Vehicle and plant workshops wash greasy machinery all day in indoor bays. They need a stationary hot water pressure washer, heated by natural gas and driven by an electric motor, that one operator can run from a panel on its front. It is bolted to a concrete floor and stays there. The air is damp, with splashes and detergent, at 5 to 40 °C.

The operator works with a trigger gun on a hose, changes spray nozzles, sets the water temperature, and draws detergent from a 20 l pail beside the machine. The gun is opened and shut many times an hour. Detergent must never get back into the mains, whatever the supply pressure does. Splashes must not reach live parts.

The site provides cold water at up to 4 bar through a hose with a 3/4 in garden hose male end, gas through a 1 NPT female end, and 460 V three-phase power. A flue with its draught diverter is brought down to the machine's top by the installer.

About 300 machines are wanted a year.

| Need | Target or limit |
|---|---|
| Water at the outlet | at least 20 l/min at 180 bar |
| Heating at full flow | at least 60 K |
| Hottest setting, at reduced flow | at least 120 °C |
| Gas taken | at most 250 kW |
| Length x width x height, with rigid connections, without hoses and pail | at most 2.2 x 1.35 x 1.7 m |
| Dry mass | at most 750 kg |
| Heated pressure parts | no burst at 3 times working pressure |
| Gun shut | burner off at once, motor off within 3 minutes |
| Opening either long side for service | within 1 minute, with one hand tool |

**Design reasoning**

## What the numbers ask for

20 l/min at 180 bar is 6.0 kW in the water, and about 7.1 kW at the shaft at 85% efficiency. A 7.5 kW motor would leave 0.4 kW for belts and wear. I take a triplex plunger pump rated 22.7 l/min at 207 bar. It needs 7.8 / 0.85 = 9.2 kW, so the motor is 11 kW.

Heating 22.7 l/min by 60 K takes 22.7 / 60 x 4.19 x 60 = 95 kW into the water. The gas limit of 250 kW leaves room for a simple burner with hot flue gas.

The load cases are 207 bar in a hot coil, a gun shut with the pump running, water standing in a hot heater, and a fill valve stuck open.

## Where heater and drive stand

| Layout | At the brief's limits | Verdict |
|---|---|---|
| Heater above the drive | drive to 489 mm, heater shell 1,307 mm: 1,796 mm before the flue collar | over 1.7 m |
| Side by side | shell 762 + drive platform turned to its narrow side, 590 = 1,352 mm, before any cabinet wall | over 1.35 m |
| Heater behind the drive | cabinet 1,080 x 1,715 x 1,470 mm | chosen |

The heater's axis stands 54 mm left of the middle, which leaves the right side to hoses and cords.

## Pump speed and belts

Coupled directly at 1,750 rpm, this pump would deliver 26 l/min and need 10.6 kW, nearly all the motor has. Pulleys of 142 and 163 mm pitch diameter bring it to 1,525 rpm and let pump and motor stand side by side. The belts run at 13.0 m/s, so 11 kW is a pull of 845 N, shared by three B-section belts.

The pump stands on a rail with slots that give 27 mm of travel each way. Two long bolts draw it out and four bolts clamp it. Motor and pump share a 6 mm platform, whose turned-up rims carry the belts' pull, on six rubber buffers.

## Keeping detergent out of the mains

Detergent enters at the pump's suction. A check valve in a direct mains connection would be the only barrier, and it can leak. An open tank with a float valve breaks the connection: the valve pours from 55 mm above the overflows' bore. The tank holds about 517 x 147 x 217 mm = 16.5 l. Two overflows are estimated to carry 33 l/min each, against 40 from a stuck valve. A 10.5 mm restrictor in the suction strainer gives the vacuum that lifts the detergent.

## A coil that fits under the roof

| Choice | Alternative | Why it loses |
|---|---|---|
| 33.7 x 4.5 mm pipe, 46 m, 4.8 m² | 21.3 x 3.7 mm pipe | the same surface takes 72 m: at least twelve 6 m lengths and 11 butt welds, not eight and 7 |
| helix of 12.5 turns with four flat spirals on top | helix only | about 320 mm taller, which puts the collar at 1.83 m |
| atmospheric burner | fan burner | adds a blower and its air switch to a damp cabinet |

The larger pipe is heavier, about 150 kg, which the mass limit allows. At 207 bar its hoop stress is 20.7 x 29.2 / (2 x 4.5) = 67 MPa. Cold water enters at the top, where the gas is coolest, and leaves at the bottom. A baffle closes the spirals' middle, so the gas must pass between the turns.

The burner has eight runners of twelve jets: 96 x 2.2 = 211 kW. Eight windows low in the shell, each 186 x 70 mm, give 0.10 m² for air. Ceramic fibre lies round the coil and above it.

## When the gun shuts

Stopping the motor at each release would mean many 11 kW starts an hour. An unloader returns the water to the pump's inlet instead, and a thermal valve protects the pump. The flow switch lies in series with burner switch, thermostat and a 135 °C limit switch, so the gas valve closes when flow stops. A timer stops the motor after two minutes. The limit switch's 300 mm stem reaches the coil's outlet socket, inside the insulation, so it also senses standing water. For the hottest settings a needle valve bleeds cold water back to the inlet, and less passes the coil.

## Pieces and processes at 300 a year

This volume pays for programs and jigs, not for press tools.

| Pieces | Material | Process | What it asks of the shape |
|---|---|---|---|
| End and top panels, window covers | 1.5 mm DC01 | turret punch, brake, powder coat | one louvre form, clear of bends |
| Side panels, electrical box | 1.5 mm DC01 | laser, brake, powder coat | one bend radius per piece |
| Base, skids, platform, pump rail | 3 and 6 mm S235 | laser, brake, powder coat; base welded | slots and oversize holes for adjustment |
| Posts, heater feet | S235 channel and angle | saw, drill | holes clear of the heel |
| Heater shell, door, collar | 1.5 mm DC01, silicone paint | laser, roll; shell and collar seam welded | play for a rolled shape |
| Heater lid | 1.5 mm DC01, silicone paint | spin | 6 mm corner radii |
| Coil | S235 pipe | wind, bevel, butt weld | bends over 3 diameters |
| Burner | S235 square tube and flat bar | saw, drill, tap, weld | wall for three turns of jet thread |
| Tank | 1.5 mm stainless 304 | laser, fold, TIG weld | closed corners |

Motor, pump, pulleys, belts, valves, controls, hoses, gun, insulation and fasteners are bought. Pipe joints use standard threads on bought fittings.

## Order of assembly

1. Weld and coat the base; fit outlet, inlet and junction box.
2. Weld the coil, wind and band its blanket, and hang it in the shell. Add head board, lid, burner and door, and bolt the heater to the base.
3. Build the drive on its platform, tension the belts, lower it in and nut the buffers from below.
4. Erect posts and braces, then the front panel with tank, controls and electrical box, then the rear panel.
5. Fit the top, connect the wires, and close box and windows.
6. Connect the hoses through the open sides, and test for leaks, earth and firing. Then fit the side panels, and connect hose and gun.

## Check against the brief

| Target | Verdict |
|---|---|
| 20 l/min at 180 bar | met: the pump gives 22.7 l/min at 207 bar, and even 100 velocity heads of 0.04 bar (13 mm bore, 2.9 m/s) up to the outlet take only 4 of the 27 bar to spare |
| 60 K at full flow | to be tested; estimate 120 x 190 / 211 = 108 kW, or 68 K |
| 120 °C | to be tested; the limit switch opens at 135 °C |
| Gas up to 250 kW | met: 211 kW as drawn, 190 once the regulator is turned down |
| 2.2 x 1.35 x 1.7 m | met: 1.93 x 1.19 x 1.51 m, from valve handles to gas inlet, latches to hose coupling, and floor to collar |
| 750 kg | met: 640 kg, estimated |
| 3 times working pressure | to be tested; the coil pipe bursts at about 2 x 4.5 x 360 / 29.2 = 111 MPa, 1,110 bar, but welds and fittings need proof |
| Gun shut | met: flow switch cuts the gas; motor stops after 2 minutes |
| Sides open in 1 minute | to be tested; two quarter-turn latches a panel, one 5 mm hex key |
| Detergent kept from mains | air gap of 55 mm; overflow capacity to be tested |
| Live parts dry | to be tested; the electrical box has foam seals, but the 460 V junction box and the panel's buttons, lamps, hour meter and burner switch show none, and the 460 V motor has open air slots; sealed types and an enclosed motor must take their place |
| Damp air, detergent | corrosion to be tested; cabinet and base are powder coated, the tank is stainless |
| Site's floor, water, gas, power | met: six 18 mm anchor holes, 3/4 in garden hose swivel, 1 NPT male nipple, 460 V junction box |
| One operator at the front | met: switches, thermostat, valves and four nozzles are on the front panel |

The weak spots, each with what must change before release:

- The rupture disk opens at 483 bar. That is under half the hoses' burst pressure but above their 275 bar rating and the unloader's 250, and there is no separate relief valve. A relief valve that passes the pump's full flow below 250 bar must take the disk's place.
- The thermostat's scale runs to 150 °C, past the limit switch. Its knob needs a stop below 135 °C.
- Flue gas may reach 450 to 600 °C, well over the 250 °C taken for the collar. The collar needs a ventilated guard and a gap to the top panel worked out for 600 °C, and the louvres 6 mm from the panel's hole must make way for both.
- Draught, about 12 Pa, falls just short of the estimated losses of 13, so flue gas could spill into the bay. The gas regulator must be turned down to 190 kW, which cuts the losses to 13 x (190 / 211)² = 10.5 Pa.
- The spark lead and the pilot's earth wire behind the burner door may see 200 to 300 °C, against the 250 that their silicone bears at most. Leads rated above 300 °C must replace both.
- The bare floor under the burner may reach 155 to 200 °C, and its coating will brown. A steel shield with air beneath it must cover the floor there.
- Belt take-up is 27 mm, under the usual 39, though over the 24.5 estimated for tolerance, stretch and wear. The rail's slots, and its room before the retainer, must grow to give 39.

The model that follows has none of these changes yet. They hold up its release, and so do the tests left open in the table and three more: the relief valve at full pump flow, carbon monoxide and spillage at the diverter and the shell's air windows at 190 kW in a bay at 40 °C, and the heat of the collar's guard.

design.py (build123d, millimetres) builds the pieces and their assembly, and ends with product, the parts list, where each made piece names the folder of its shop programs. Its other words: bodies: what moves as one, the first standing still; joins: how the copies of a body hold; joints: a tree, each at 0 in the pose drawn; after: joints that move first; loose: taken away before the rest moves; couples: gears, screws, belts and cables; cables: drawn only; order: each copy with the way it comes from, and how far; show: about six seconds of the product at work; beside: lies by the product; in_place: wound, tied or threaded where it sits; yearly: how many are made in a year; spec: the ratings, loads, sizes and flows of such a product. Part 1 of 4:

FILE: design.py
"""Stationary gas-fired hot water pressure washer: 22.7 l/min at 207 bar, 11 kW belt drive, 96-jet burner."""
from collections import namedtuple
from math import hypot, inf, radians, sqrt, tan

from build123d import *

LEFT, RIGHT, FORE, BACK, DOWN, UP = [Vector(v) * s for v in ((1, 0, 0), (0, 1, 0), (0, 0, 1)) for s in (-1, 1)]
ON, UNDER = (Align.CENTER, Align.CENTER, Align.MIN), (Align.CENTER, Align.CENTER, Align.MAX)
CUT, BOTH = Mode.SUBTRACT, (-1, 1)

# Cabinet
WIDTH, LENGTH, HEIGHT = 1080, 1715, 1470
SHEET, PLATE = 1.5, 3
LONG_BEND = 6  # inside radius on panels and base, all from one long punch; small pieces take one thickness
FRAME_W, END_W = 1022, 1018  # across the top, and across the end panels
TOP_RIM = 26
TOP_LIP, TOP_SKIRT = 25, 45
END_DEPTHS, END_BOLTS_X, TOP_BOLT_IN = (45, 80), (-488, 0, 488), 17  # front, rear
SIDE_DEPTH, SIDE_LIP, SEAM_Y, SEAM = 27, 20, 731, 4
SMALL_L, LARGE_L = SEAM_Y - SEAM / 2, LENGTH - SEAM_Y - SEAM / 2
LATCH_SPANS, LATCH_Z, LATCH_CAM = {SMALL_L: 404, LARGE_L: 702}, 1383, 57
TAB_L, TAB_H = 30, 8  # on the base, to locate the side panels
SPONGE_T = 3  # the latches squeeze it to 2
POST_W, POST_DEPTH, POST_TOP, POST_BOLTS, POST_BOLT_Z = 80, 25, 1462, 32, 1438
LOUVRE_L, LOUVRE_W, LOUVRE_H = 76, 20, 8  # flat-sided, as the turret's tool forms them
COLUMN, ROW, FIRST_ROW_Z = 103.5, 29.25, 953
FRONT_ROWS, ACCESS_ROWS = ((0, 5), (6, 5), (12, 3), (16, 5)), ((22, 5),)  # first row and count of each bank
REAR_ROWS, HATCH_ROWS = ((2, 5),), ((14, 5), (20, 5))
TOP_COLUMN, TOP_ROW = 117, 26
ACCESS_SIZE, ACCESS_Z, COVER_LAP = (886, 164), 254, 24
HATCH_SIZE, HATCH_Z = (690, 544), 485  # the burner and its door pass through the window

# Base
BASE_W, BASE_L, BASE_H, BASE_Y = 1055, 1655, 152, 12
FLOOR_Z, FLOOR_LIP, END_BOLT_IN = 118, 36, 21
SKID_FOOT, SKID_SPLAY, SKID_FLANGE, ANCHOR_D, ANCHOR_IN = 76, 100, 26, 18, 25
PORT_Z, BOLT_Z, SPACER = 127, 136, 15
OUTLET_Y, INLET_Y, OVERFLOW_Y, DRAIN_Y, BRACE_Y, OUTLET_BOLTS = 148, 365, 482, 1320, 1580, 72
WALL_X, BASE_MID = BASE_W / 2 - PLATE, BASE_Y + BASE_L / 2

# Control panel: x and z on the front face
GAUGE_AT, THERMOSTAT_AT, VALVES_AT = (28, 1341), (28, 1229), ((28, 1134), (122, 1134))
BUTTONS_AT, METER_AT, ROCKER_AT, LAMPS_AT = ((242, 1345), (295, 1345)), (365, 1379), (370, 1331), ((342, 1270), (342, 1238))
NOZZLES_AT, DETERGENT_AT = [(287 + 32 * i, 1050) for i in range(4)], (-452, 1050)
GAUGE_D, METER_CUT, ROCKER_CUT, DIAL_SCREWS = 80, (34, 22), (21.1, 36.8), 28
METER_BEZEL, ROCKER_BEZEL, ROCKER_W, ROCKER_L = (38, 26, 3), (24, 48, 2), 14, 33

# Electrical box and float tank, behind the front panel
BOX_X, BOX_Z, BOX_W, BOX_H, BOX_D, BOX_LIP, BOX_SCREWS = 340, 1251, 260, 374, 280, 34, (206, 344)
BOX_FLANGE, BOX_PLAY, BOX_WINDOW, SEAL_W, SEAL_GAP = 16, 0.5, (216, 288), 20, 2
GEAR_Y, RAIL_Z, RAIL_L, TRANSFORMER_Z, GRIP_X, GRIPS_Y = 155, 1300, 178, 1161, 50, (70, 130, 190)
TANK_X, TANK_Z, TANK_L, TANK_H, TANK_D, TANK_LAND, TANK_LID_RIM, BOSS_L = -106, 700, 530, 360, 150, 5, 12, 15
TANK_SCREWS_AT = [(TANK_X + 206 * i, FIRST_ROW_Z - ROW * row) for row in (5, 11) for i in (-1, 0, 1)]
TANK_Y, TANK_END_X = SHEET + BOSS_L + TANK_D / 2, TANK_L / 2 - TANK_LAND
TANK_FLOOR_Z, SUCTION_X, LEFT_OVERFLOW_X = TANK_Z - TANK_H / 2 + TANK_LAND, 40, -475  # the pump draws at the far end from the float valve
FILL_Y, FILL_Z, SPILL_Y, SPILL_Z = TANK_Y - 18, 850, TANK_Y + 38, 770  # the float valve pours from 55 above the two overflows
SUCTION_AIM = 80  # degrees from x: the suction hose leaves to the rear, in a loop that follows the pump along its slots
RESTRICTOR = 10.5  # behind the strainer: it gives the 0.15 bar of suction that lifts the detergent

# Drive
MOUNT_H, MOUNT_STUD, DECK_T, DECK_BEND, DECK_RIM, DECK_SIZE, DECK_AT = 30, 28, 6, 8, 45, (790, 590), (-25, 365)
DECK_Z = FLOOR_Z + MOUNT_H + DECK_T
MOTOR_X, MOTOR_Y, MOTOR_H, MOTOR_R, MOTOR_L, MOTOR_SHAFT = -250, 170, 159, 135, 470, 41.3  # NEMA 254T feet and shaft
MOTOR_PULLEY, PUMP_PULLEY, BELT_SPAN, GROOVE_PITCH, PULLEY_Y = 142, 163, 418, 19, 102  # B section, pitch diameters
BELT_W, BELT_H, BELT_TOP, BELT_FLANK = 17, 11, 4.2, 20
PUMP_X, PUMP_Y, PUMP_H, PUMP_SHAFT, HEAD_X, GALLERY = MOTOR_X + BELT_SPAN, 290, 80, 25, 150, 35
SHAFT_Z, PLUNGERS_Y = DECK_Z + MOTOR_H, (-55, 0, 55)
SLED_SIZE, SLED_H, SLED_FOOT, SLED_END, PUMP_BOLTS, SLED_BOLTS = (210, 170), MOTOR_H - PUMP_H, 50, 52, (90, 100), (96, 236)
SLED_TRAVEL = 27  # each way: in to fit the belts, out to take up their stretch
RETAINER_X, TENSION_SPAN, TENSION_H, RETAINER_SPAN, RETAINER_BOLT, RETAINER_LEGS, RETAINER_L = 320, 100, 46, 170, 34, (50, 65), 210

# Heater
FLUE_X, FLUE_Y, FLUE_D, FLUE_TOP, FLUE_GAP = -54, 1192, 255, HEIGHT + 38, 4  # left of the middle, which leaves the right side to hoses and cords
WRAP_R, WRAP_TOP, WRAP_SEAM, FOOT_R, BRACE_Z, BRACE_W = 381, 1350, 202.5, 410, 700, 30
FOOT_LEG, FOOT_ANGLE = 50, 51  # the feet's nuts lie between the skids
SHELF_PLAY, LID_PLAY, FOOT_W, FOOT_HOLE = 2, 1.5, 40, 12  # play a side, for the rolled shell; the wide holes let the collar be centred in the top
AIR_WINDOWS, AIR_WINDOW, OPENING, DOOR = 8, (28, 175, 245), (72, 301, 400), (84, 280, 415)  # count; degrees across, from z, to z
LID_SKIRT, LID_SHOULDER, LID_TOP, LID_FLAT, LID_SCREW_Z = 1325, WRAP_TOP + 0.5, 1424, 150, 1337
LID_INSIDE = [(FLUE_D / 2 - SHEET, LID_TOP), (LID_FLAT, LID_TOP), (WRAP_R + LID_PLAY, LID_SHOULDER), (WRAP_R + LID_PLAY, LID_SKIRT)]
DOOR_SLOT_W, DOOR_SLOT_Z, WRAP_SCREW_HOLE = 50, 300, 7  # the slot is for gas pipe, pilot tube and spark lead; the door slides down off them
COIL_D, COIL_WALL, COIL_R, COIL_PITCH, COIL_Z = 33.7, 4.5, 300, 43, 460  # DN25 pipe, as 1 in schedule 80; 46 m and 4.8 m2 in all
SECTIONS, SECTION_TURNS, ROOT_GAP, WELD_BEVEL = 4, 3.125, 0.15, 3.5  # the bender takes 6 m of pipe, so the helix is wound in four lengths and not in one run
PANCAKES, PANCAKE_TURNS, PANCAKE_PITCH, COIL_SPACER, COIL_BAR = 4, 4, 44, (92, 20, 12), (8, 30)
LAYER, PANCAKE_R = COIL_D + COIL_SPACER[2], COIL_R - PANCAKE_TURNS * PANCAKE_PITCH / 2  # from one pancake to the next; mean radius
STACK_Z = COIL_Z + SECTIONS * SECTION_TURNS * COIL_PITCH
PANCAKE_TOPS = [STACK_Z + (i + 0.5) * LAYER + COIL_D / 2 for i in range(PANCAKES)]
PANCAKE_CLAMP = 54  # straight between a pancake's quarter turns, for the bender's clamp
HANGER_D, HANGER_WALL, HANGER_L, HANGER_Z, HANGER_PIN, STRAP_W, STRAP_L, BAFFLE_D = 33.7, 4.5, 800, 1270, 6, 60, 840, 325
BLANKET_R, BLANKET_T, BLANKET_TOP = COIL_R + COIL_D / 2, 50, HANGER_Z + STRAP_W / 2  # two turns round the coil, level with the straps' tops
BAND_R, BAND_W, BANDS_Z, HEAD_D, HEAD_T = BLANKET_R + BLANKET_T - 2, 13, (520, 840, 1150), 750, 25
BURNER_Z, HEADER, HEADER_L, RUNNER, RUNNER_L, TUBE_WALL, END_BAR = 321, 40, 430, 25, 400, 3, 5
RUNNERS_X, JETS_Y = [50 * i - 175 for i in range(8)], [32 * i - 176 for i in range(12)]
HEADER_Y, SHELF_Z, SHELF_OPENING, PILOT_X = (RUNNER_L + HEADER) / 2, BURNER_Z - HEADER / 2, (420, 390), -34
RUNNER_FEED, JET_THREAD, BOSS_THREAD = 16, (8, 1), (5, 0.8)
JUNCTION_AT, SHIELD_W, SHIELD_H, SHIELD_OFF = (420, 1555), 110, 170, 52
U_BOLT_D, U_BOLT_SPAN, U_BOLT_OUT = 6, 41, 27  # for 1 in pipe; behind the base

# Cable clips
CORD_D, CORD_CLIP, WIRE_CLIP, CLIP_T, CLIP_W, CLIP_LEG = 17, 20, 6, 1.4, 12, 8

# Gun and wand, in the gun's own frame
GUN_T = 32
GUN_OUTLINE = [(0, 22), (145, 25), (183, 20), (214, 2), (192, -24), (168, -34), (193, -70), (208, -130), (238, -138), (228, -161), (130, -195), (68, -221), (48, -207), (26, -146), (21, -84), (29, -37), (0, -25)]
GUN_WINDOW = [(62, -38), (127, -46), (138, -72), (155, -118), (163, -156), (138, -179), (76, -207), (59, -198), (39, -140), (34, -82), (44, -50)]
GUN_SCREWS = [(20, 14), (14, -15), (122, -33), (189, -5), (172, -170), (222, -149)]
WAND_TUBES_Y, WAND_TUBE, WAND_BEND_X, WAND_DROP, SLEEVE_X = (0, 38), 13.5, -1005, 10, (-435, -22)

# Taper pipe threads to ASME B1.20.1, made up with sealant: major diameter, pitch, length engaged, bore; drawn parallel
Pipe = namedtuple("Pipe", "d pitch grip bore")
NPT_1_4, NPT_3_8 = Pipe(13.7, 1.411, 10, 6), Pipe(17.1, 1.411, 11, 9)
NPT_1_2, NPT_3_4 = Pipe(21.3, 1.814, 14, 13), Pipe(26.7, 1.814, 14, 19)
NPT_1, GARDEN = Pipe(33.4, 2.209, 17, 25), Pipe(27, 2.209, 12, 16)  # the 3/4 in garden hose thread is parallel, and seals on its washer
COUPLING_TAP, TAP_DRILL, EASE, OUTLET_OUT = 17, 18.3, 0.5, 38
OUTLET_COUPLING, COIL_SOCKET, TANK_SOCKET = (28.6, 48), (46, 50), (35, 51)  # class 3000 fittings to ASME B16.11: diameter, length
BULKHEAD_THREAD, BULKHEAD_L, BULKHEAD_HEAD, BULKHEAD_NUT = (28.6, 1.814), 38, (32, 6), (35, 6)  # 1/2 NPT anchor coupling, 1-1/8-14 outside; across flats, height
BULKHEAD_WASHER, BULKHEAD_HOLE = (40, 2), 29.5
WELD_SOCKET, WELD_GAP = (34.2, 12.5), 1.5  # ASME B16.11 socket for 1 in pipe: bore, depth; the pipe stops short of its floor
BOSS_D, EXTENSION_L, NIPPLE_L, SHORT_L, CLOSE_L, RISER_L, BURNER_PIPE_L = 14, 254, 102, 89, 38, 152, 152
ELBOW, UNION_L, GAS_VALVE_L, CLOSE_GAP, LIMIT_STEM = 38, 62, 88, CLOSE_L - 2 * NPT_1.grip, 300
GAS_REACH = GAS_VALVE_L / 2 + UNION_L + 2 * CLOSE_GAP + ELBOW  # from the valve's middle to an elbow's
GAS_VALVE_X = FLUE_X + GAS_REACH + SHORT_L - CLOSE_L
GAS_X, GAS_Y = GAS_VALVE_X + GAS_REACH, FLUE_Y + HEADER_Y + HEADER / 2 + BURNER_PIPE_L - NPT_1.grip + ELBOW
HEX = {5: (8, 3.5, 4.7), 6: (10, 4, 5.2), 8: (13, 5.3, 6.8), 10: (16, 6.4, 8.4)}  # across flats, head, nut
FLANGED = {6: (10, 14.2, 6.6), 8: (13, 17.9, 8.1), 10: (15, 22.3, 9.2)}  # DIN 6921 and 6923: across flats, flange, head
CLINCH = {5: (6.4, 8.7, 2), 6: (8.7, 11, 4)}  # hole, body, height
WELD_NUT, WELD_COLLAR = (17, 6.85), (12.4, 1.15)  # DIN 929 M10: across flats and height of the body; diameter and height of the collar that centres it in its hole


# ---------------------------------------------------------------- places
def toward(at, way):
    """A place whose z looks that way; on a wall its y points up."""
    way = Vector(way)
    return Location(Plane(at, x_dir=UP.cross(way) if abs(way.Z) < 0.99 else RIGHT, z_dir=way))


def behind(places, depth):
    """The same places so much deeper, looking the other way."""
    return [p * Pos(0, 0, -depth) * Rot(180, 0, 0) for p in places]


def grid(w, h, x=0, y=0, columns=BOTH):
    return [(x + i * w / 2, y + j * h / 2) for j in BOTH for i in columns]


def on_wrap(angle, z, r=WRAP_R):
    return HEATER * Rot(0, 0, angle) * toward((r, 0, z), RIGHT)


def banks(rows, columns=range(8)):
    """Louvre banks on a wall: x, y of the first louvre, pitch, count."""
    return [((c - 3.5) * COLUMN, FIRST_ROW_Z - ROW * first, -ROW, count) for first, count in rows for c in columns]


FRONT_BANKS, ACCESS_BANKS = banks(FRONT_ROWS), banks(ACCESS_ROWS)
REAR_BANKS, HATCH_BANKS = banks(REAR_ROWS), banks(HATCH_ROWS, range(1, 7))
TOP_BANKS = [(c * TOP_COLUMN - FLUE_X, -FLUE_Y + TOP_ROW * first, TOP_ROW, count) for c, first, count in
             [(c, first, 5) for c in (-1.5, 1.5) for first in (-8, -2, 4)] + [(-0.5, -8, 2), (0.5, -8, 2), (-0.5, 7, 2), (0.5, 6, 3)]]

FRONT, REAR, TOP = toward((0, 0, 0), FORE), toward((0, LENGTH, 0), BACK), Pos(0, 0, HEIGHT) * Rot(0, 0, 180)
HEATER, BURNER = Pos(FLUE_X, FLUE_Y, 0), Pos(FLUE_X, FLUE_Y, BURNER_Z)
MOTOR, PUMP = Pos(MOTOR_X, MOTOR_Y, SHAFT_Z), Pos(PUMP_X, PUMP_Y, SHAFT_Z)
TANK, BOX, RETAINER = Pos(TANK_X, TANK_Y, TANK_Z), Pos(BOX_X, SHEET, BOX_Z), Pos(RETAINER_X, PUMP_Y, DECK_Z)
GUN = Location((569, 105, 1640), (-6, -13.5, 15))
SMALL_PANELS, LARGE_PANELS = [[toward((s * WIDTH / 2, y, 0), RIGHT * s) for s in (1, -1)] for y in (SMALL_L / 2, LENGTH - LARGE_L / 2)]
LATCHES = [p * Pos(s * LATCH_SPANS[l] / 2, LATCH_Z) for l, ps in ((SMALL_L, SMALL_PANELS), (LARGE_L, LARGE_PANELS)) for p in ps for s in BOTH]
POSTS = [toward((s * (WALL_X - SPACER), SEAM_Y, 0), RIGHT * s) for s in (1, -1)]
SPONGES = [toward((s * FRAME_W / 2, LENGTH / 2, HEIGHT - 14), RIGHT * s) for s in (1, -1)]
GAUGE, THERMOSTAT, METER, ROCKER = [FRONT * Pos(*at) for at in (GAUGE_AT, THERMOSTAT_AT, METER_AT, ROCKER_AT)]
VALVES, BUTTONS, LAMPS = [[FRONT * Pos(*at) for at in ats] for ats in (VALVES_AT, BUTTONS_AT, LAMPS_AT)]
GROMMETS = [FRONT * Pos(*at) for at in (*NOZZLES_AT, DETERGENT_AT)]
BOX_SIDES = [BOX * toward((s * BOX_W / 2, (BOX_D + BOX_PLAY) / 2, -BOX_PLAY / 2), RIGHT * s) for s in BOTH]
BOX_FLOOR = BOX * Pos(0, 0, SHEET - BOX_H / 2)
BOX_COVER, BOX_SEALS = behind(BOX_SIDES[1:], -SEAL_GAP)[0], [BOX * toward((s * (BOX_W - BOX_FLANGE - 2 * SHEET) / 2, SEAL_GAP, 0), FORE) for s in BOTH]
DIN_RAIL = BOX * toward((SHEET - BOX_W / 2, GEAR_Y, RAIL_Z - BOX_Z), RIGHT)  # all the gear faces the box's cover
TERMINALS, TIMER, CONTACTOR = [DIN_RAIL * Pos(x, 0, 7.5) for x in (-55, 0, 55)]
TRANSFORMERS = [DIN_RAIL * Pos(48 * s, TRANSFORMER_Z - RAIL_Z) for s in BOTH]
JUNCTION, IGNITION = Pos(*JUNCTION_AT, FLOOR_Z), toward((300, LENGTH - SHEET, 1050), FORE)
BOX_GRIPS = behind([BOX_FLOOR * Pos(GRIP_X, y) for y in GRIPS_Y], SHEET)
GRIPS = BOX_GRIPS + [JUNCTION * toward((0, 50 * s, 24), BACK * s) for s in BOTH]
MOTOR_ENTRY = MOTOR * Pos(-MOTOR_R - 25, 213, 95)
EARTHS = [BOX_FLOOR * Pos(90, 230, -SHEET), *[toward((END_W / 2, y, 1000), LEFT) for y in (25, LENGTH - 25)], JUNCTION * Pos(0, 0, -PLATE)]  # box, front, rear, base
EARTH_SEATS = [stud * Pos(0, 0, t) for stud, t in zip(EARTHS, (SHEET, SHEET, SHEET, PLATE + SHEET))]
TANK_WALLS = [TANK * toward((0, s * TANK_D / 2, 0), BACK * s) for s in BOTH]
TANK_PORTS = [toward((TANK_X + s * TANK_END_X, y, z), RIGHT * s) for s, y, z in ((-1, FILL_Y, FILL_Z), (-1, SPILL_Y, SPILL_Z), (1, SPILL_Y, SPILL_Z))]  # fill, overflows
TANK_PORTS.append(toward((SUCTION_X, TANK_Y, TANK_FLOOR_Z), DOWN))
TANK_SOCKETS, TANK_MOUTHS = [[p * Pos(0, 0, s * TANK_SOCKET[1] / 2) for p in TANK_PORTS] for s in BOTH]
MOUNTS = [Pos(x, DECK_AT[1] + y, FLOOR_Z) for x in (-300, 300) for y in (-255, 0, 255)]
PULLEYS = [toward((x, PULLEY_Y, SHAFT_Z), BACK) for x in (MOTOR_X, PUMP_X)]
FEET = [on_wrap(side + s * FOOT_ANGLE, FLOOR_Z) for side in (0, 180) for s in BOTH]
SHELF_CLIPS = [on_wrap(90 * i, SHELF_Z - PLATE, sqrt((WRAP_R - SHEET) ** 2 - (FOOT_W / 2) ** 2)) * Rot(180, 0, 0) for i in range(4)]
JETS = [BURNER * Pos(x, y, RUNNER / 2) for x in RUNNERS_X for y in JETS_Y]
PILOT = BURNER * toward((PILOT_X, HEADER_Y, HEADER / 2), BACK)
HELIX = [HEATER * Location((0, 0, COIL_Z + i * SECTION_TURNS * COIL_PITCH), 360 * SECTION_TURNS * i) for i in range(SECTIONS)]
STACK = [HEATER * Pos(ROOT_GAP, 0, STACK_Z + (i + i % 2) * LAYER) * Rot(0, 180 * (i % 2), 180) for i in range(PANCAKES)]  # every second one is turned over, and leads outward
COIL_SOCKETS = [HEATER * toward((WELD_GAP - WELD_SOCKET[1], y, z), RIGHT) for y, z in ((COIL_R, COIL_Z), (-COIL_R, STACK_Z + PANCAKES * LAYER - ROOT_GAP))]  # the upper one hangs on its straight pipe for welding
HANGER_PINS_X = [s * r for r in (WRAP_R + HANGER_PIN / 2 + 0.5, BLANKET_R - HANGER_PIN / 2 - 0.5) for s in BOTH]  # outside the wrap, and inside the straps
GAS_BRACKET = Pos(GAS_X, BASE_Y + BASE_L, PORT_Z - NPT_1.d / 2)
OUTLET, INLET = toward((WALL_X, OUTLET_Y, PORT_Z), RIGHT), toward((BASE_W / 2, INLET_Y, PORT_Z), RIGHT)
BULKHEAD = INLET * Pos(0, 0, BULKHEAD_WASHER[1] + BULKHEAD_HEAD[1] - BULKHEAD_L)  # its parallel thread clamps the base's side, so that the taper threads only seal
BRACE_RUN = hypot(BRACE_Y - FLUE_Y, BRACE_Z - BOLT_Z)
BRACES = [Location(Plane((FLUE_X + s * WRAP_R, FLUE_Y, BRACE_Z), (0, BRACE_Y - FLUE_Y, BOLT_Z - BRACE_Z), RIGHT * s)) for s in (1, -1)]
# Clips stand at their screws: the supply cord's and the motor cord's down the right post and along the floor; wires and capillary on the end panels' flanges
POST_CLIPS = [POSTS[0] * Pos(0, z, -PLATE) * Rot(0, 180, turn) for z, turn in ((800, 0), (330, 0), (760, 180), (290, 180))]
FLOOR_CLIPS = [Pos(488, y, FLOOR_Z) for y in (900, 1170, 1420)] + [Location((x, 740, FLOOR_Z), 90) for x in (200, -300)]

WIRE_CLIPS = [toward((END_W / 2 - SHEET, y, z), LEFT) for y, zs in ((20, (900, 450)), (LENGTH - 40, (450, 900))) for z in zs]
CORD_CLIPS, SUPPLY_CLIPS, MOTOR_CLIPS = POST_CLIPS + FLOOR_CLIPS, POST_CLIPS[:2] + FLOOR_CLIPS[:3], POST_CLIPS[2:] + FLOOR_CLIPS[3:]

# Screws and bolts, at the face under the head
ACCESS_SCREWS_AT = grid(ACCESS_SIZE[0] - COVER_LAP, ACCESS_SIZE[1] - COVER_LAP, 0, ACCESS_Z, (-1, 0, 1))
HATCH_SCREWS_AT = grid(HATCH_SIZE[0] - COVER_LAP, HATCH_SIZE[1] - COVER_LAP, 0, HATCH_Z)
ACCESS_SCREWS = [FRONT * Pos(*at, SHEET) for at in ACCESS_SCREWS_AT]
HATCH_SCREWS = [REAR * Pos(*at, SHEET) for at in HATCH_SCREWS_AT]
TANK_SCREWS = [FRONT * Pos(*at) for at in TANK_SCREWS_AT]
BOX_FIXINGS = [FRONT * Pos(*at) for at in grid(*BOX_SCREWS, BOX_X, BOX_Z)]
BOX_COVER_SCREWS = [BOX_SIDES[1] * Pos(*at, SEAL_GAP + SHEET) for at in grid(160, BOX_WINDOW[1] + SEAL_W)]
CORD_CLIP_SCREWS, WIRE_CLIP_SCREWS = [[clip * Pos(0, 0, 2 * CLIP_T) for clip in clips] for clips in (CORD_CLIPS, WIRE_CLIPS)]
GEAR_SCREWS = [DIN_RAIL * Pos(75 * s, 0, 1) for s in BOTH] + [t * Pos(0, 40 * s, 3) for t in TRANSFORMERS for s in BOTH]
JUNCTION_SCREWS, JUNCTION_LID_SCREWS = [[JUNCTION * Pos(0, y * s, z) for s in BOTH] for y, z in ((20, SHEET), (42, 48 + SHEET))]
IGNITION_SCREWS = behind([IGNITION * Pos(50 * s, 0) for s in BOTH], SHEET)
DIAL_FIXINGS = [THERMOSTAT * Pos(s * DIAL_SCREWS / 2, 0, 2) for s in BOTH]
END_BOLTS = [Pos(x, BASE_MID + s * (BASE_L / 2 - END_BOLT_IN), BASE_H + SHEET) for s in BOTH for x in END_BOLTS_X]
TOP_BOLTS = [toward((x, y, HEIGHT - TOP_RIM - SHEET), DOWN) for y in (TOP_BOLT_IN, LENGTH - TOP_BOLT_IN) for x in END_BOLTS_X]
POST_FEET = [p * Pos(s * POST_BOLTS / 2, BOLT_Z, SPACER + PLATE) for p in POSTS for s in BOTH]
POST_HEADS = [p * Pos(s * POST_BOLTS / 2, POST_BOLT_Z, SHEET) for p in POSTS for s in BOTH]
SIDE_BOLTS = POST_FEET + [toward((s * BASE_W / 2, BRACE_Y, BOLT_Z), RIGHT * s) for s in (1, -1)]
SIDE_WASHER_T = 2
OUTLET_FIXINGS = [OUTLET * Pos(s * OUTLET_BOLTS / 2, 6, PLATE) for s in BOTH]
FOOT_BOLTS = [f * toward((0, PLATE, FOOT_R - WRAP_R), BACK) for f in FEET]
BRACE_SCREWS = [b * Pos(0, 0, PLATE) for b in BRACES]
DOOR_SCREWS_AT = [(90 + s * (DOOR[0] + OPENING[0]) / 4, z) for s in BOTH for z in (OPENING[1] + 20, OPENING[2] - 10)]
DOOR_SCREWS = [on_wrap(*at, WRAP_R + SHEET) for at in DOOR_SCREWS_AT]
LID_SCREWS_AT = [(30 + 120 * i, LID_SCREW_Z) for i in range(3)]
LID_SCREWS = [on_wrap(*at, WRAP_R + LID_PLAY + SHEET) for at in LID_SCREWS_AT]
PILOT_SCREWS = [PILOT * Pos(9 * s, 24, PLATE) for s in BOTH]
MOTOR_BOLTS = [Pos(*at, DECK_Z + 8) for at in grid(254, 210, MOTOR_X, MOTOR_Y + 213)]
SLED_FIXINGS = [Pos(*at, DECK_Z + DECK_T) for at in grid(*SLED_BOLTS, PUMP_X, PUMP_Y)]
RETAINER_BOLTS = [Pos(RETAINER_X + RETAINER_BOLT, PUMP_Y + s * RETAINER_SPAN / 2, DECK_Z + DECK_T) for s in BOTH]
DECK_BOLTS = MOTOR_BOLTS + SLED_FIXINGS + RETAINER_BOLTS
DECK_NUTS = [toward((p.position.X, p.position.Y, DECK_Z - DECK_T), DOWN) for p in DECK_BOLTS]
PUMP_FIXINGS = [toward((*at, DECK_Z + SLED_H - DECK_T), DOWN) for at in grid(*PUMP_BOLTS, PUMP_X, PUMP_Y)]
TENSION_BOLTS = [toward((RETAINER_X + DECK_T, PUMP_Y + s * TENSION_SPAN / 2, DECK_Z + TENSION_H), RIGHT) for s in BOTH]
TENSION_NUTS = behind(TENSION_BOLTS, RETAINER_X + 2 * DECK_T - PUMP_X - SLED_SIZE[0] / 2)
LOCK_NUTS = behind(TENSION_BOLTS + TENSION_NUTS, DECK_T)
MOUNT_NUTS = behind(MOUNTS, PLATE) + [m * Pos(0, 0, MOUNT_H + DECK_T) for m in MOUNTS]
SET_SCREWS = [p * toward((0, d / 2 + rise + 10, 41), BACK) for p, d, rise in zip(PULLEYS, (MOTOR_SHAFT, PUMP_SHAFT), (4, 3))]  # on the keys, with thread lock
U_BOLT_NUTS = [GAS_BRACKET * toward((s * U_BOLT_SPAN / 2, U_BOLT_OUT, -PLATE), DOWN) for s in BOTH]

# ---------------------------------------------------------------- ports of valves and fittings
Port = namedtuple("Port", "root face size male")


def male(size, way, reach, root=(0, 0, 0)):
    return Port(toward(root, way), toward(Vector(root) + way * reach, way), size, True)


def female(size, way, reach, root=(0, 0, 0)):
    return male(size, way, reach, root)._replace(male=False)


def mated(face, port, turn=Rot()):
    """The place of a fitting, turned so, whose port is screwed to that face."""
    return Pos(face.position - (turn * port.face).position) * turn


PUMP_PORTS = [female(size, way, 112, (HEAD_X, 0, z)) for size, way, z in ((NPT_3_4, FORE, -GALLERY), (NPT_1_2, BACK, -GALLERY), (NPT_1_2, BACK, GALLERY))] + [male(NPT_1_4, UP, 45, (HEAD_X, 30, GALLERY))]
ELBOW_PORTS = [male(NPT_3_4, BACK, 24), male(NPT_3_4, UP, 24)]
RETURN_PORTS = [male(NPT_1_2, FORE, 62), male(NPT_1_2, BACK, 22), male(NPT_1_4, RIGHT, 22), male(NPT_1_4, RIGHT, 22, (0, -38, 0)), female(NPT_1_2, DOWN, 32, (0, -38, 0))]
UNLOADER_PORTS = [male(NPT_1_2, FORE, 48), female(NPT_1_2, BACK, 40), male(NPT_1_2, LEFT, 28)]
FLOW_SWITCH_PORTS = [male(NPT_1_2, FORE, 45), male(NPT_1_2, BACK, 45)]
COIL_ELBOW_PORTS = [female(NPT_1_2, LEFT, 32), male(NPT_1_2, DOWN, 22)]
RELIEF_TEE_PORTS = [female(NPT_1_2, LEFT, 32), male(NPT_1_2, UP, 22), female(NPT_1_2, DOWN, 32), female(NPT_1_2, RIGHT, 32)]
RUPTURE_PORTS = [male(NPT_1_2, UP, 16), male(NPT_3_8, DOWN, 16)]
SENSOR_TEE_PORTS = [male(NPT_1_2, RIGHT, 72), male(NPT_1_2, UP, 22), female(NPT_1_2, UP, 32, (38, 0, 0))]
COUPLER_PORTS = [male(NPT_1_2, LEFT, 8), male(NPT_3_8, RIGHT, 62)]
SWIVEL_PORTS = [male(NPT_1_2, LEFT, 10), female(GARDEN, RIGHT, 23)]
INLET_ELBOW_PORTS = [male(NPT_1_2, RIGHT, 18), male(NPT_1_2, UP, 34)]
NIPPLE_PORTS = [male(NPT_3_4, LEFT, 5), male(NPT_3_4, RIGHT, 5)]
FLOAT_VALVE_PORTS, STRAINER_PORTS, FOOT_VALVE_PORTS = [male(NPT_3_4, RIGHT, 25)], [male(NPT_3_4, DOWN, 12)], [male(NPT_1_4, UP, 20)]
PROTECTOR_PORTS, PLUG_PORTS = [male(NPT_1_2, UP, 12)], [male(NPT_1_2, DOWN, 12)]
VALVE_PORTS = [male(NPT_1_4, DOWN, 20, (0, 0, -26)), male(NPT_1_4, FORE, 20, (0, 0, -26))]
GAUGE_PORTS = [male(NPT_1_4, DOWN, 16, (0, 0, -26))]
GAUGE_TEE_PORTS = [female(NPT_1_4, FORE, 24), male(NPT_1_4, DOWN, 16), male(NPT_1_4, BACK, 16)]
GAS_ELBOW_PORTS = [female(NPT_1, FORE, ELBOW), female(NPT_1, RIGHT, ELBOW)]
GAS_VALVE_PORTS = [female(NPT_1, LEFT, GAS_VALVE_L / 2), female(NPT_1, RIGHT, GAS_VALVE_L / 2), male(NPT_1_4, BACK, 40, (0, 0, 44))]
GAS_COCK_PORTS = [female(NPT_1, FORE, 44), female(NPT_1, BACK, 44)]
UNION_PORTS = [female(NPT_1, way, UNION_L / 2) for way in (LEFT, RIGHT)]
PILOT_PORTS = [male(NPT_1_4, UP, 20, (-34, 24, -10))]
GUN_PORTS = [male(NPT_3_8, Vector(0.26, 0, -1).normalized(), 185, (145, 0, 0)), female(NPT_1_4, LEFT, 145, (145, 0, 0))]
WAND_PORTS = [male(NPT_1_4, RIGHT, 22, (-22, 0, 0))]

PUMP_ELBOW, RETURN, UNLOADER = [mated(PUMP * a.face, b[0]) for a, b in zip(PUMP_PORTS, (ELBOW_PORTS, RETURN_PORTS, UNLOADER_PORTS))]
FLOW_SWITCH = mated(UNLOADER * UNLOADER_PORTS[1].face, FLOW_SWITCH_PORTS[0])
EXTENSIONS = [s * Pos(0, 0, COIL_SOCKET[1] - NPT_1_2.grip) for s in COIL_SOCKETS]
RELIEF_TEE, COIL_ELBOW = [mated(e * Pos(0, 0, EXTENSION_L - NPT_1_2.grip), p[0]) for e, p in zip(EXTENSIONS, (RELIEF_TEE_PORTS, COIL_ELBOW_PORTS))]
RUPTURE = mated(RELIEF_TEE * RELIEF_TEE_PORTS[2].face, RUPTURE_PORTS[0])
COUPLING = OUTLET * Pos(0, 0, OUTLET_OUT - OUTLET_COUPLING[1])
SENSOR_TEE, COUPLER = mated(COUPLING, SENSOR_TEE_PORTS[0]), mated(COUPLING * Pos(0, 0, OUTLET_COUPLING[1]), COUPLER_PORTS[0])
BULB, LIMIT = mated(SENSOR_TEE * SENSOR_TEE_PORTS[2].face, PLUG_PORTS[0]), mated(RELIEF_TEE * RELIEF_TEE_PORTS[3].face, PLUG_PORTS[0], Rot(0, 90, 0))
PROTECTOR = mated(RETURN * RETURN_PORTS[4].face, PROTECTOR_PORTS[0])
SWIVEL, INLET_ELBOW = mated(BULKHEAD * Pos(0, 0, BULKHEAD_L), SWIVEL_PORTS[0]), mated(BULKHEAD, INLET_ELBOW_PORTS[0])
FILL_ELBOW, SPILL_ELBOW, SUCTION_ELBOW = TANK_ELBOWS = [mated(TANK_MOUTHS[i], ELBOW_PORTS[1], turn) for i, turn in (
    (0, Rot(0, 90, 0)), (1, Rot(-90, 0, 0) * Rot(0, 90, 0)), (3, Rot(0, 0, SUCTION_AIM - 90)))]
TANK_NIPPLE = mated(TANK_MOUTHS[2], NIPPLE_PORTS[0])
FLOAT_VALVE, STRAINER = mated(TANK_SOCKETS[0], FLOAT_VALVE_PORTS[0], Rot(0, 0, 180)), mated(TANK_SOCKETS[3], STRAINER_PORTS[0])
GAUGE_TEE = mated(VALVES[1] * VALVE_PORTS[0].face, GAUGE_TEE_PORTS[0])
GAS_ELBOWS = [Pos(FLUE_X, GAS_Y, BURNER_Z), Pos(GAS_X, GAS_Y, BURNER_Z) * Rot(90, 0, 0) * Rot(0, 180, 0), Pos(GAS_X, GAS_Y, PORT_Z) * Rot(0, 0, 180) * Rot(0, -90, 0)]
GAS_NIPPLE = GAS_ELBOWS[2] * GAS_ELBOW_PORTS[0].face * Pos(0, 0, -NPT_1.grip)
GAS_RISER = toward((GAS_X, GAS_Y, PORT_Z + ELBOW - NPT_1.grip), UP)
GAS_VALVE = Pos(GAS_VALVE_X, GAS_Y, BURNER_Z)
UNIONS = [GAS_VALVE * Pos(s * ((GAS_VALVE_L + UNION_L) / 2 + CLOSE_GAP), 0) for s in BOTH]  # undone, they free the valve, and the burner slides out past the fixed half
SHORT_NIPPLE, *CLOSE_NIPPLES = [union * port.face * Pos(0, 0, -NPT_1.grip) for union in UNIONS for port in UNION_PORTS]
GAS_COCK = mated(GAS_NIPPLE * Pos(0, 0, NIPPLE_L - NPT_1.grip), GAS_COCK_PORTS[0])
GAS_INLET = GAS_COCK * GAS_COCK_PORTS[1].face * Pos(0, 0, -NPT_1.grip)  # 1 NPT male for the building's gas pipe
SHIELD = GAS_VALVE * Pos(0, 0, -40 - SHEET)
STAND_BOLT = SHIELD * toward((0, 0, -PLATE), DOWN)
HANDLE, TRIGGER_PIN, FLOAT_PIN = toward((-470, -56, 0), FORE), (70, 0, -26), (-26, 0, -4)
WAND_TIP = Pos(WAND_BEND_X, 0, 0) * Rot(0, -WAND_DROP, 0) * toward((-160, 0, 0), LEFT)
PAIL, PAIL_HOLE = Pos(-682, -172, 0), (8, -91)
FOOT_VALVE = PAIL * Pos(*PAIL_HOLE, 36)


def loops(x, y, r, z, start, eighths, inward=0, drop=0):
    """Corners round a coil of hose that lies clockwise on the floor; inward and drop are mm a turn."""
    return [Vector(x, y, z - drop * i / 8) + Vector(r - inward * i / 8, 0).rotate(Axis.Z, start - 45 * i) for i in range(eighths + 1)]


# Hoses: outside diameter, bore and the radius they are laid to (inf: as wide as they fall), first port, corners, last port or None for an open end
# Two-wire hose bends to EN 853: no tighter than R 100 in 1/4 in, 130 in 3/8 in and 180 in 1/2 in
HOSES = {
    "Supply hose": ((22, 13, 100), (INLET_ELBOW, INLET_ELBOW_PORTS[1]), [(INLET_ELBOW.position.X, INLET_Y, FILL_Z), (100, 215, 810), (-415, 330, FILL_Z)], (FILL_ELBOW, ELBOW_PORTS[0])),
    "Overflow hose": ((26, 19, 120), (TANK_NIPPLE, NIPPLE_PORTS[1]), [(370, SPILL_Y, SPILL_Z), (445, OVERFLOW_Y, 660), (445, OVERFLOW_Y, PORT_Z), (600, OVERFLOW_Y, PORT_Z), (616, OVERFLOW_Y, 120)], None),
    "Left overflow hose": ((26, 19, 120), (SPILL_ELBOW, ELBOW_PORTS[0]), [(-415, SPILL_Y, 560), (LEFT_OVERFLOW_X, SPILL_Y, 360), (LEFT_OVERFLOW_X, SPILL_Y, 60)], None),
    "Suction hose": ((33, 25, 120), (SUCTION_ELBOW, ELBOW_PORTS[0]), [(70, 260, SUCTION_ELBOW.position.Z), (230, 290, 500), (*tuple(PUMP_ELBOW.position)[:2], 450)], (PUMP_ELBOW, ELBOW_PORTS[1])),
    "Bypass hose": ((20, 13, 80), (UNLOADER, UNLOADER_PORTS[2]), [(150, 450, 348), (150, 610, 290), (318, 610, 278)], (RETURN, RETURN_PORTS[1])),
    "Coil feed hose": ((22, 13, 190), (FLOW_SWITCH, FLOW_SWITCH_PORTS[1]), [(318, 835, 348), (246, 892, 900)], (COIL_ELBOW, COIL_ELBOW_PORTS[1])),
    "Hot water hose": ((22, 13, 190), (RELIEF_TEE, RELIEF_TEE_PORTS[1]), [(246, 1492, 760), (450, 1250, 880), (370, 750, 600), (SENSOR_TEE.position.X, OUTLET_Y, 540)], (SENSOR_TEE, SENSOR_TEE_PORTS[1])),
    "Relief hose": ((20, 9, 80), (RUPTURE, RUPTURE_PORTS[1]), [(246, 1492, 280), (390, DRAIN_Y + 50, 200), (450, DRAIN_Y, PORT_Z), (552, DRAIN_Y, PORT_Z), (552, DRAIN_Y, 80), (550, DRAIN_Y, 50)], None),
    "Steam feed hose": ((13, 6, 110), (PUMP, PUMP_PORTS[3]), [(318, 320, 620), (235, 370, 920), (122, 70, 970)], (GAUGE_TEE, GAUGE_TEE_PORTS[1])),
    "Gauge hose": ((13, 6, 110), (GAUGE_TEE, GAUGE_TEE_PORTS[2]), [(x, 245, z) for x, z in (VALVES_AT[1], GAUGE_AT)], (GAUGE, GAUGE_PORTS[0])),
    "Steam return hose": ((12, 6, 50), (VALVES[1], VALVE_PORTS[1]), [(122, 26, 950), (110, 426, 900), (110, 426, 600), (410, 426, 500), (410, 426, 278)], (RETURN, RETURN_PORTS[3])),
    "Detergent line": ((12, 6, 50), (VALVES[0], VALVE_PORTS[1]), [(28, 26, 950), (28, 464, 900), (28, 464, 600), (410, 464, 510), (410, 464, 278)], (RETURN, RETURN_PORTS[2])),
    "Detergent tube": ((12, 6, inf), (VALVES[0], VALVE_PORTS[0]), [(28, 200, 1134), (-452, 200, 1050), (-452, -130, 1050), (-480, -175, 800), (-445, -160, 540), (-345, -65, 170),
                                                         *loops(-415, -115, 120, 6, 25, 11, inward=17), (-490, -185, 60), (-500, -205, 260), (-520, -232, 445), (-674, -263, 440)], (FOOT_VALVE, FOOT_VALVE_PORTS[0])),
    "Pilot tube": ((8, 5, 25), (GAS_VALVE, GAS_VALVE_PORTS[2]), [(x, GAS_Y + 95, BURNER_Z + 44) for x in (GAS_VALVE_X, FLUE_X)], (PILOT, PILOT_PORTS[0])),

    "Pressure hose": ((20, 9, inf), (COUPLER, COUPLER_PORTS[1]), [(1000, OUTLET_Y, PORT_Z), (1205, 70, 70), (1240, -160, 11), (1220, -385, 11),
                                                        *loops(997, -310, 234, 15, -67, 20, inward=-9, drop=-21), *loops(1000, -300, 270, 61, 68, 5, inward=-16, drop=80),
                                                        (655, -65, 11), (630, 360, 11), (975, 440, 335), (1060, 405, 700), (990, 345, 990), (835, 165, 1270)], (GUN, GUN_PORTS[0]), (1, 4)),
}


# ---------------------------------------------------------------- shapes that many pieces share
def folded(plane, line, t, length, r=None):
    """Sheet folded along its middle line."""
    with BuildPart() as sheet:
        with BuildSketch(plane):
            with BuildLine():
                FilletPolyline(line, radius=(r or t) + t / 2)
            trace(line_width=t)
        extrude(amount=length / 2, both=True)
    return sheet.part


def pan(w, h, t, left=None, right=None, low=None, high=None, r=None):
    """A face at z = 0 with flanges toward -z. Each is (depth, lip); a negative lip turns outward."""
    def leg(side, size, flange):
        if not flange:
            return [(side * size / 2, -t / 2)]
        (depth, lip), x = flange, side * (size - t) / 2
        return [(x, -t / 2)] + ([(x, t / 2 - depth), (side * (size / 2 - lip), t / 2 - depth)] if lip else [(x, -depth)])

    corners = 2 * ((r or t) + t)
    with BuildPart() as tray:
        if left or right:
            add(folded(Plane.XZ, leg(-1, w, left)[::-1] + leg(1, w, right), t, h - corners * bool(low or high), r))
        if low or high:
            add(folded(Plane.YZ, leg(-1, h, low)[::-1] + leg(1, h, high), t, w - corners * bool(left or right), r))
    return tray.part


def angle_bar(plane, w, h, t, length):
    """Stock angle, its heel at the origin."""
    with BuildPart() as bar:
        with BuildSketch(plane):
            Polygon((0, 0), (w, 0), (w, t), (t, t), (t, h), (0, h), align=None)
        extrude(amount=length / 2, both=True)
    return bar.part


def pierced(blank, place, *holes):
    """The blank, standing at place in the machine, with holes of (diameter, places of what passes through)."""
    with BuildPart() as piece:
        add(blank)
        for d, places in holes:
            with Locations(*[place.inverse() * p for p in places]):
                Cylinder(d / 2, 20, mode=CUT)
    return piece.part


def louvre_spots(louvre_banks):
    return [(x, y + pitch * i) for x, y, pitch, count in louvre_banks for i in range(count)]


def louvred(panel, louvre_banks):
    with BuildPart() as hood:
        with BuildSketch(Plane.YZ):
            Polygon((-LOUVRE_W / 2, 0), (LOUVRE_W / 2, 0), (-LOUVRE_W / 2, LOUVRE_H), align=None)
        extrude(amount=LOUVRE_L / 2, both=True)
        with BuildSketch(Plane.XZ):
            Trapezoid(LOUVRE_L, LOUVRE_H, 45, align=(Align.CENTER, Align.MIN))
        extrude(amount=LOUVRE_W, both=True, mode=Mode.INTERSECT)
    spots = louvre_spots(louvre_banks)
    return panel + [Pos(*at) * hood.part for at in spots] - [Pos(*at, -SHEET) * hood.part for at in spots]


def ring(outside, inside, z0, z1):
    with BuildPart() as piece:
        with BuildSketch(Plane.XY.offset(z0)):
            Circle(outside / 2)
            if inside:
                Circle(inside / 2, mode=CUT)
        extrude(amount=z1 - z0)
    return piece.part


def hexagon(across, inside, z0, z1):
    with BuildPart() as piece:
        with BuildSketch(Plane.XY.offset(z0)):
            RegularPolygon(across / 2, 6, major_radius=False)
            if inside:
                Circle(inside / 2, mode=CUT)
        extrude(amount=z1 - z0)
    return piece.part


def turned(*outline):
    with BuildPart() as piece:
        with BuildSketch(Plane.XZ):
            Polygon(*outline, align=None)
        revolve()
    return piece.part


def piped(edges, outside, inside):
    path = Wire(edges)
    with BuildPart() as pipe:
        with BuildSketch(Plane(path @ 0, z_dir=path % 0)):
            Circle(outside / 2)
            Circle(inside / 2, mode=CUT)
        sweep(path=path)
    return pipe.part


def plumbed(ports, body=None, *bores):
    """A body, or a block at each root, with a threaded leg for each port, the passages between them and any further bores."""
    legs, passages = [body] if body else [port.root * Box(*[ports[0].size.d + 10] * 3) for port in ports], list(bores)
    for root, face, (d, _, grip, bore), is_male in ports:
        reach = (face.position - root.position).length
        legs += [root * hexagon(d + 5, 0, 0, reach)] + [face * ring(d, 0, 0, grip)] * is_male
        passages += [root * Box(*[bore + 1] * 3), root * ring(bore, 0, 0, reach + grip)] + [face * ring(d, 0, -grip - 2, 0)] * (not is_male)
    with BuildPart() as unit:
        add(legs)
        add(passages, mode=CUT)
    return unit.part


def block(w, h, z0, z1, terminals=()):
    """The case of an electrical unit, with a post for each lead."""
    with BuildPart() as case:
        with Locations((0, 0, (z0 + z1) / 2)):
            Box(w, h, abs(z1 - z0))
        for post in terminals:
            with Locations(post):
                Cylinder(2, 6, align=UNDER)
    return case.part


def posts(count, pitch, z, rows=(0,)):
    return [toward(((i - (count - 1) / 2) * pitch, y, z), UP if z > 0 else DOWN) for y in rows for i in range(count)]


# ---------------------------------------------------------------- base
def make_floor():
    lip = (BASE_H - FLOOR_Z + PLATE, FLOOR_LIP)
    with BuildPart() as floor:
        add(pan(2 * WALL_X, BASE_L, PLATE, low=lip, high=lip, r=LONG_BEND), rotation=(180, 0, 0))
        for y, w, depth in ((OUTLET_Y, 110, 175), (INLET_Y, 80, 80), (OVERFLOW_Y, 50, 110), (DRAIN_Y, 70, 120)):
            with Locations((WALL_X, y - BASE_MID)):  # room for the water ports
                Box(2 * depth, w, 20, mode=CUT)
        for x, w, depth in ((GAS_X, 56, 90), (JUNCTION_AT[0], 36, 45)):
            with Locations((x, BASE_L / 2)):  # gas and power come in at the rear
                Box(w, 2 * depth, 100, mode=CUT)
    return pierced(floor.part, Pos(0, BASE_MID, FLOOR_Z - PLATE), (11, MOUNTS), (9, FOOT_BOLTS), (CLINCH[6][0], END_BOLTS), (5.5, JUNCTION_SCREWS), (5, EARTHS[3:]),
                   (CLINCH[5][0], FLOOR_CLIPS), (34, [Pos(LEFT_OVERFLOW_X, SPILL_Y, FLOOR_Z)]))


def skid_leg(side, x):
    top = FLOOR_Z - 1.5 * PLATE
    return [(x, PLATE / 2), (x + side * SKID_SPLAY, top), (x + side * (SKID_SPLAY + SKID_FLANGE), top)]


def anchored(skid, x):
    return pierced(skid, Pos(), (ANCHOR_D, [Pos(x, s * (BASE_L / 2 - ANCHOR_IN)) for s in BOTH]))


def side_skid(side, *holes):
    wall, place = -side * PLATE / 2, Pos(side * BASE_W / 2, BASE_MID)
    with BuildPart() as skid:
        add(folded(Plane.XZ, [(wall, BASE_H), (wall, PLATE / 2)] + skid_leg(-side, -side * SKID_FOOT), PLATE, BASE_L, LONG_BEND))
        with Locations(*[(wall, p.position.Y - BASE_MID, BASE_H) for p in LATCHES if p.position.X > 0]):
            Box(PLATE, TAB_L, TAB_H, align=ON)
    return pierced(anchored(skid.part, -side * SKID_FOOT / 2), place, (9, SIDE_BOLTS), *holes)


def make_right_skid():
    return side_skid(1, (6.6, OUTLET_FIXINGS), *[(d, [OUTLET * Pos(y - OUTLET_Y, 0)]) for y, d in ((OUTLET_Y, 34), (INLET_Y, BULKHEAD_HOLE), (OVERFLOW_Y, 34), (DRAIN_Y, 28))])


def make_left_skid():
    return side_skid(-1)


def make_middle_skid():
    return anchored(folded(Plane.XZ, skid_leg(-1, -SKID_FOOT / 2)[::-1] + skid_leg(1, SKID_FOOT / 2), PLATE, BASE_L, LONG_BEND), 0)


def make_valve_stand():
    top = STAND_BOLT.position.Z + PLATE / 2 - FLOOR_Z
    with BuildPart() as stand:
        add(folded(Plane.XZ, [(25, PLATE / 2), (-25, PLATE / 2), (-25, top), (25, top)], PLATE, 36))
        with BuildSketch(Plane.XY.offset(top)):
            SlotOverall(17, 9)  # for the make-up of the pipe threads
        extrude(amount=PLATE, both=True, mode=CUT)
    return stand.part


def make_gas_bracket():
    with BuildPart() as bracket:
        add(folded(Plane.YZ, [(PLATE / 2, 32), (PLATE / 2, -PLATE / 2), (U_BOLT_OUT + 14, -PLATE / 2)], PLATE, 100))
        Box(44, 18, 80, mode=CUT)  # the pipe drops in here
        with BuildSketch():
            with Locations((0, U_BOLT_OUT)), GridLocations(U_BOLT_SPAN, 1, 2, 1):
                SlotOverall(11, 7)
        extrude(amount=-PLATE, mode=CUT)
    return bracket.part


def coupling(d, length, bore, thread, depth):
    """Threaded inside from both ends."""
    with BuildPart() as piece:
        add(ring(d, bore, 0, length))
        chamfer(piece.edges().filter_by(GeomType.CIRCLE).sort_by(SortBy.RADIUS)[-2:], EASE)
        with Locations((0, 0, length), Rot(180, 0, 0)):
            Cylinder(thread.d / 2, depth, align=UNDER, mode=CUT)
    return piece.part


def make_outlet_coupling():
    return coupling(*OUTLET_COUPLING, TAP_DRILL, NPT_1_2, COUPLING_TAP)


def make_outlet_plate():
    with BuildPart() as plate:
        with BuildSketch():
            RectangleRounded(OUTLET_BOLTS + 24, 44, 5)
            Circle(OUTLET_COUPLING[0] / 2 + 0.15, mode=CUT)
        extrude(amount=-PLATE)
    return pierced(plate.part, OUTLET, (6.6, OUTLET_FIXINGS))


# ---------------------------------------------------------------- cabinet
def end_panel(place, depth, size, z, screws, *holes):
    """An end of the cabinet, with a window under its cover."""
    top = HEIGHT - TOP_RIM
    with BuildPart() as panel:
        with Locations((0, (BASE_H + top) / 2)):
            add(pan(END_W, top - BASE_H, SHEET, *[(depth, 0)] * 4, r=LONG_BEND))
        with Locations((0, z)):
            Box(size[0] - 2 * COVER_LAP, size[1] - 2 * COVER_LAP, 10, mode=CUT)
    return pierced(panel.part, place, (7, END_BOLTS + TOP_BOLTS), (CLINCH[5][0], screws), (3.8, WIRE_CLIPS), *holes)


def make_front_panel():
    spare = [v * Pos(*at) for v in VALVES for at in grid(38, 120)]
    with BuildPart() as panel:
        add(end_panel(FRONT, END_DEPTHS[0], ACCESS_SIZE, ACCESS_Z, ACCESS_SCREWS, (GAUGE_D + 0.5, [GAUGE]), (22.3, BUTTONS), (16, GROMMETS), (16.2, VALVES),
                      (12.2, LAMPS + [THERMOSTAT]), (5.5, TANK_SCREWS + BOX_FIXINGS), (4.5, DIAL_FIXINGS + spare), (5, EARTHS[1:2])))
        for at, size in ((METER_AT, METER_CUT), (ROCKER_AT, ROCKER_CUT)):
            with Locations(at):
                Box(*size, 10, mode=CUT)
    return louvred(panel.part, FRONT_BANKS)


def make_rear_panel():
    return louvred(end_panel(REAR, END_DEPTHS[1], HATCH_SIZE, HATCH_Z, HATCH_SCREWS, (5.5, IGNITION_SCREWS), (5, EARTHS[2:3])), REAR_BANKS)


def cover(size, z, screws_at, louvre_banks):
    with BuildPart() as sheet:
        with BuildSketch():
            with Locations((0, z)):
                Rectangle(*size)
            with Locations(*screws_at):
                Circle(5.5 / 2, mode=CUT)
        extrude(amount=-SHEET)
    return louvred(sheet.part, louvre_banks)


def make_pulley_cover():
    return cover(ACCESS_SIZE, ACCESS_Z, ACCESS_SCREWS_AT, ACCESS_BANKS)


def make_burner_cover():
    return cover(HATCH_SIZE, HATCH_Z, HATCH_SCREWS_AT, HATCH_BANKS)


def make_top_panel():
    blank = Pos(0, -LENGTH / 2) * pan(FRAME_W, LENGTH, SHEET, *[(TOP_SKIRT, 0)] * 2, *[(TOP_RIM, TOP_LIP)] * 2, r=LONG_BEND)
    return louvred(pierced(blank, TOP, (FLUE_D + 2 * FLUE_GAP, [HEATER * Pos(0, 0, HEIGHT)]), (CLINCH[6][0], TOP_BOLTS), (9, POST_HEADS)), TOP_BANKS)


def side_panel(length):
    with BuildPart() as panel:
        with Locations((0, (BASE_H + HEIGHT) / 2)):
            add(pan(length, HEIGHT - BASE_H, SHEET, *[(SIDE_DEPTH, 0)] * 3, (SIDE_DEPTH, SIDE_LIP), r=LONG_BEND))
        with BuildSketch(Plane.XY.offset(-SHEET)):
            with Locations((0, LATCH_Z)), GridLocations(LATCH_SPANS[length], 1, 2, 1):
                Circle(19.2 / 2)
                Rectangle(16.2, 20, mode=Mode.INTERSECT)
        extrude(amount=SHEET, mode=CUT)
        with Locations((0, BASE_H, (BASE_W - WIDTH) / 2 + 0.5)), GridLocations(LATCH_SPANS[length], 1, 2, 1):
            Box(TAB_L + 4, 10, 2 * PLATE + 1.5, align=UNDER, mode=CUT)  # slots for the base's tabs
    return panel.part


def make_small_side_panel():
    return side_panel(SMALL_L)


def make_large_side_panel():
    return side_panel(LARGE_L)
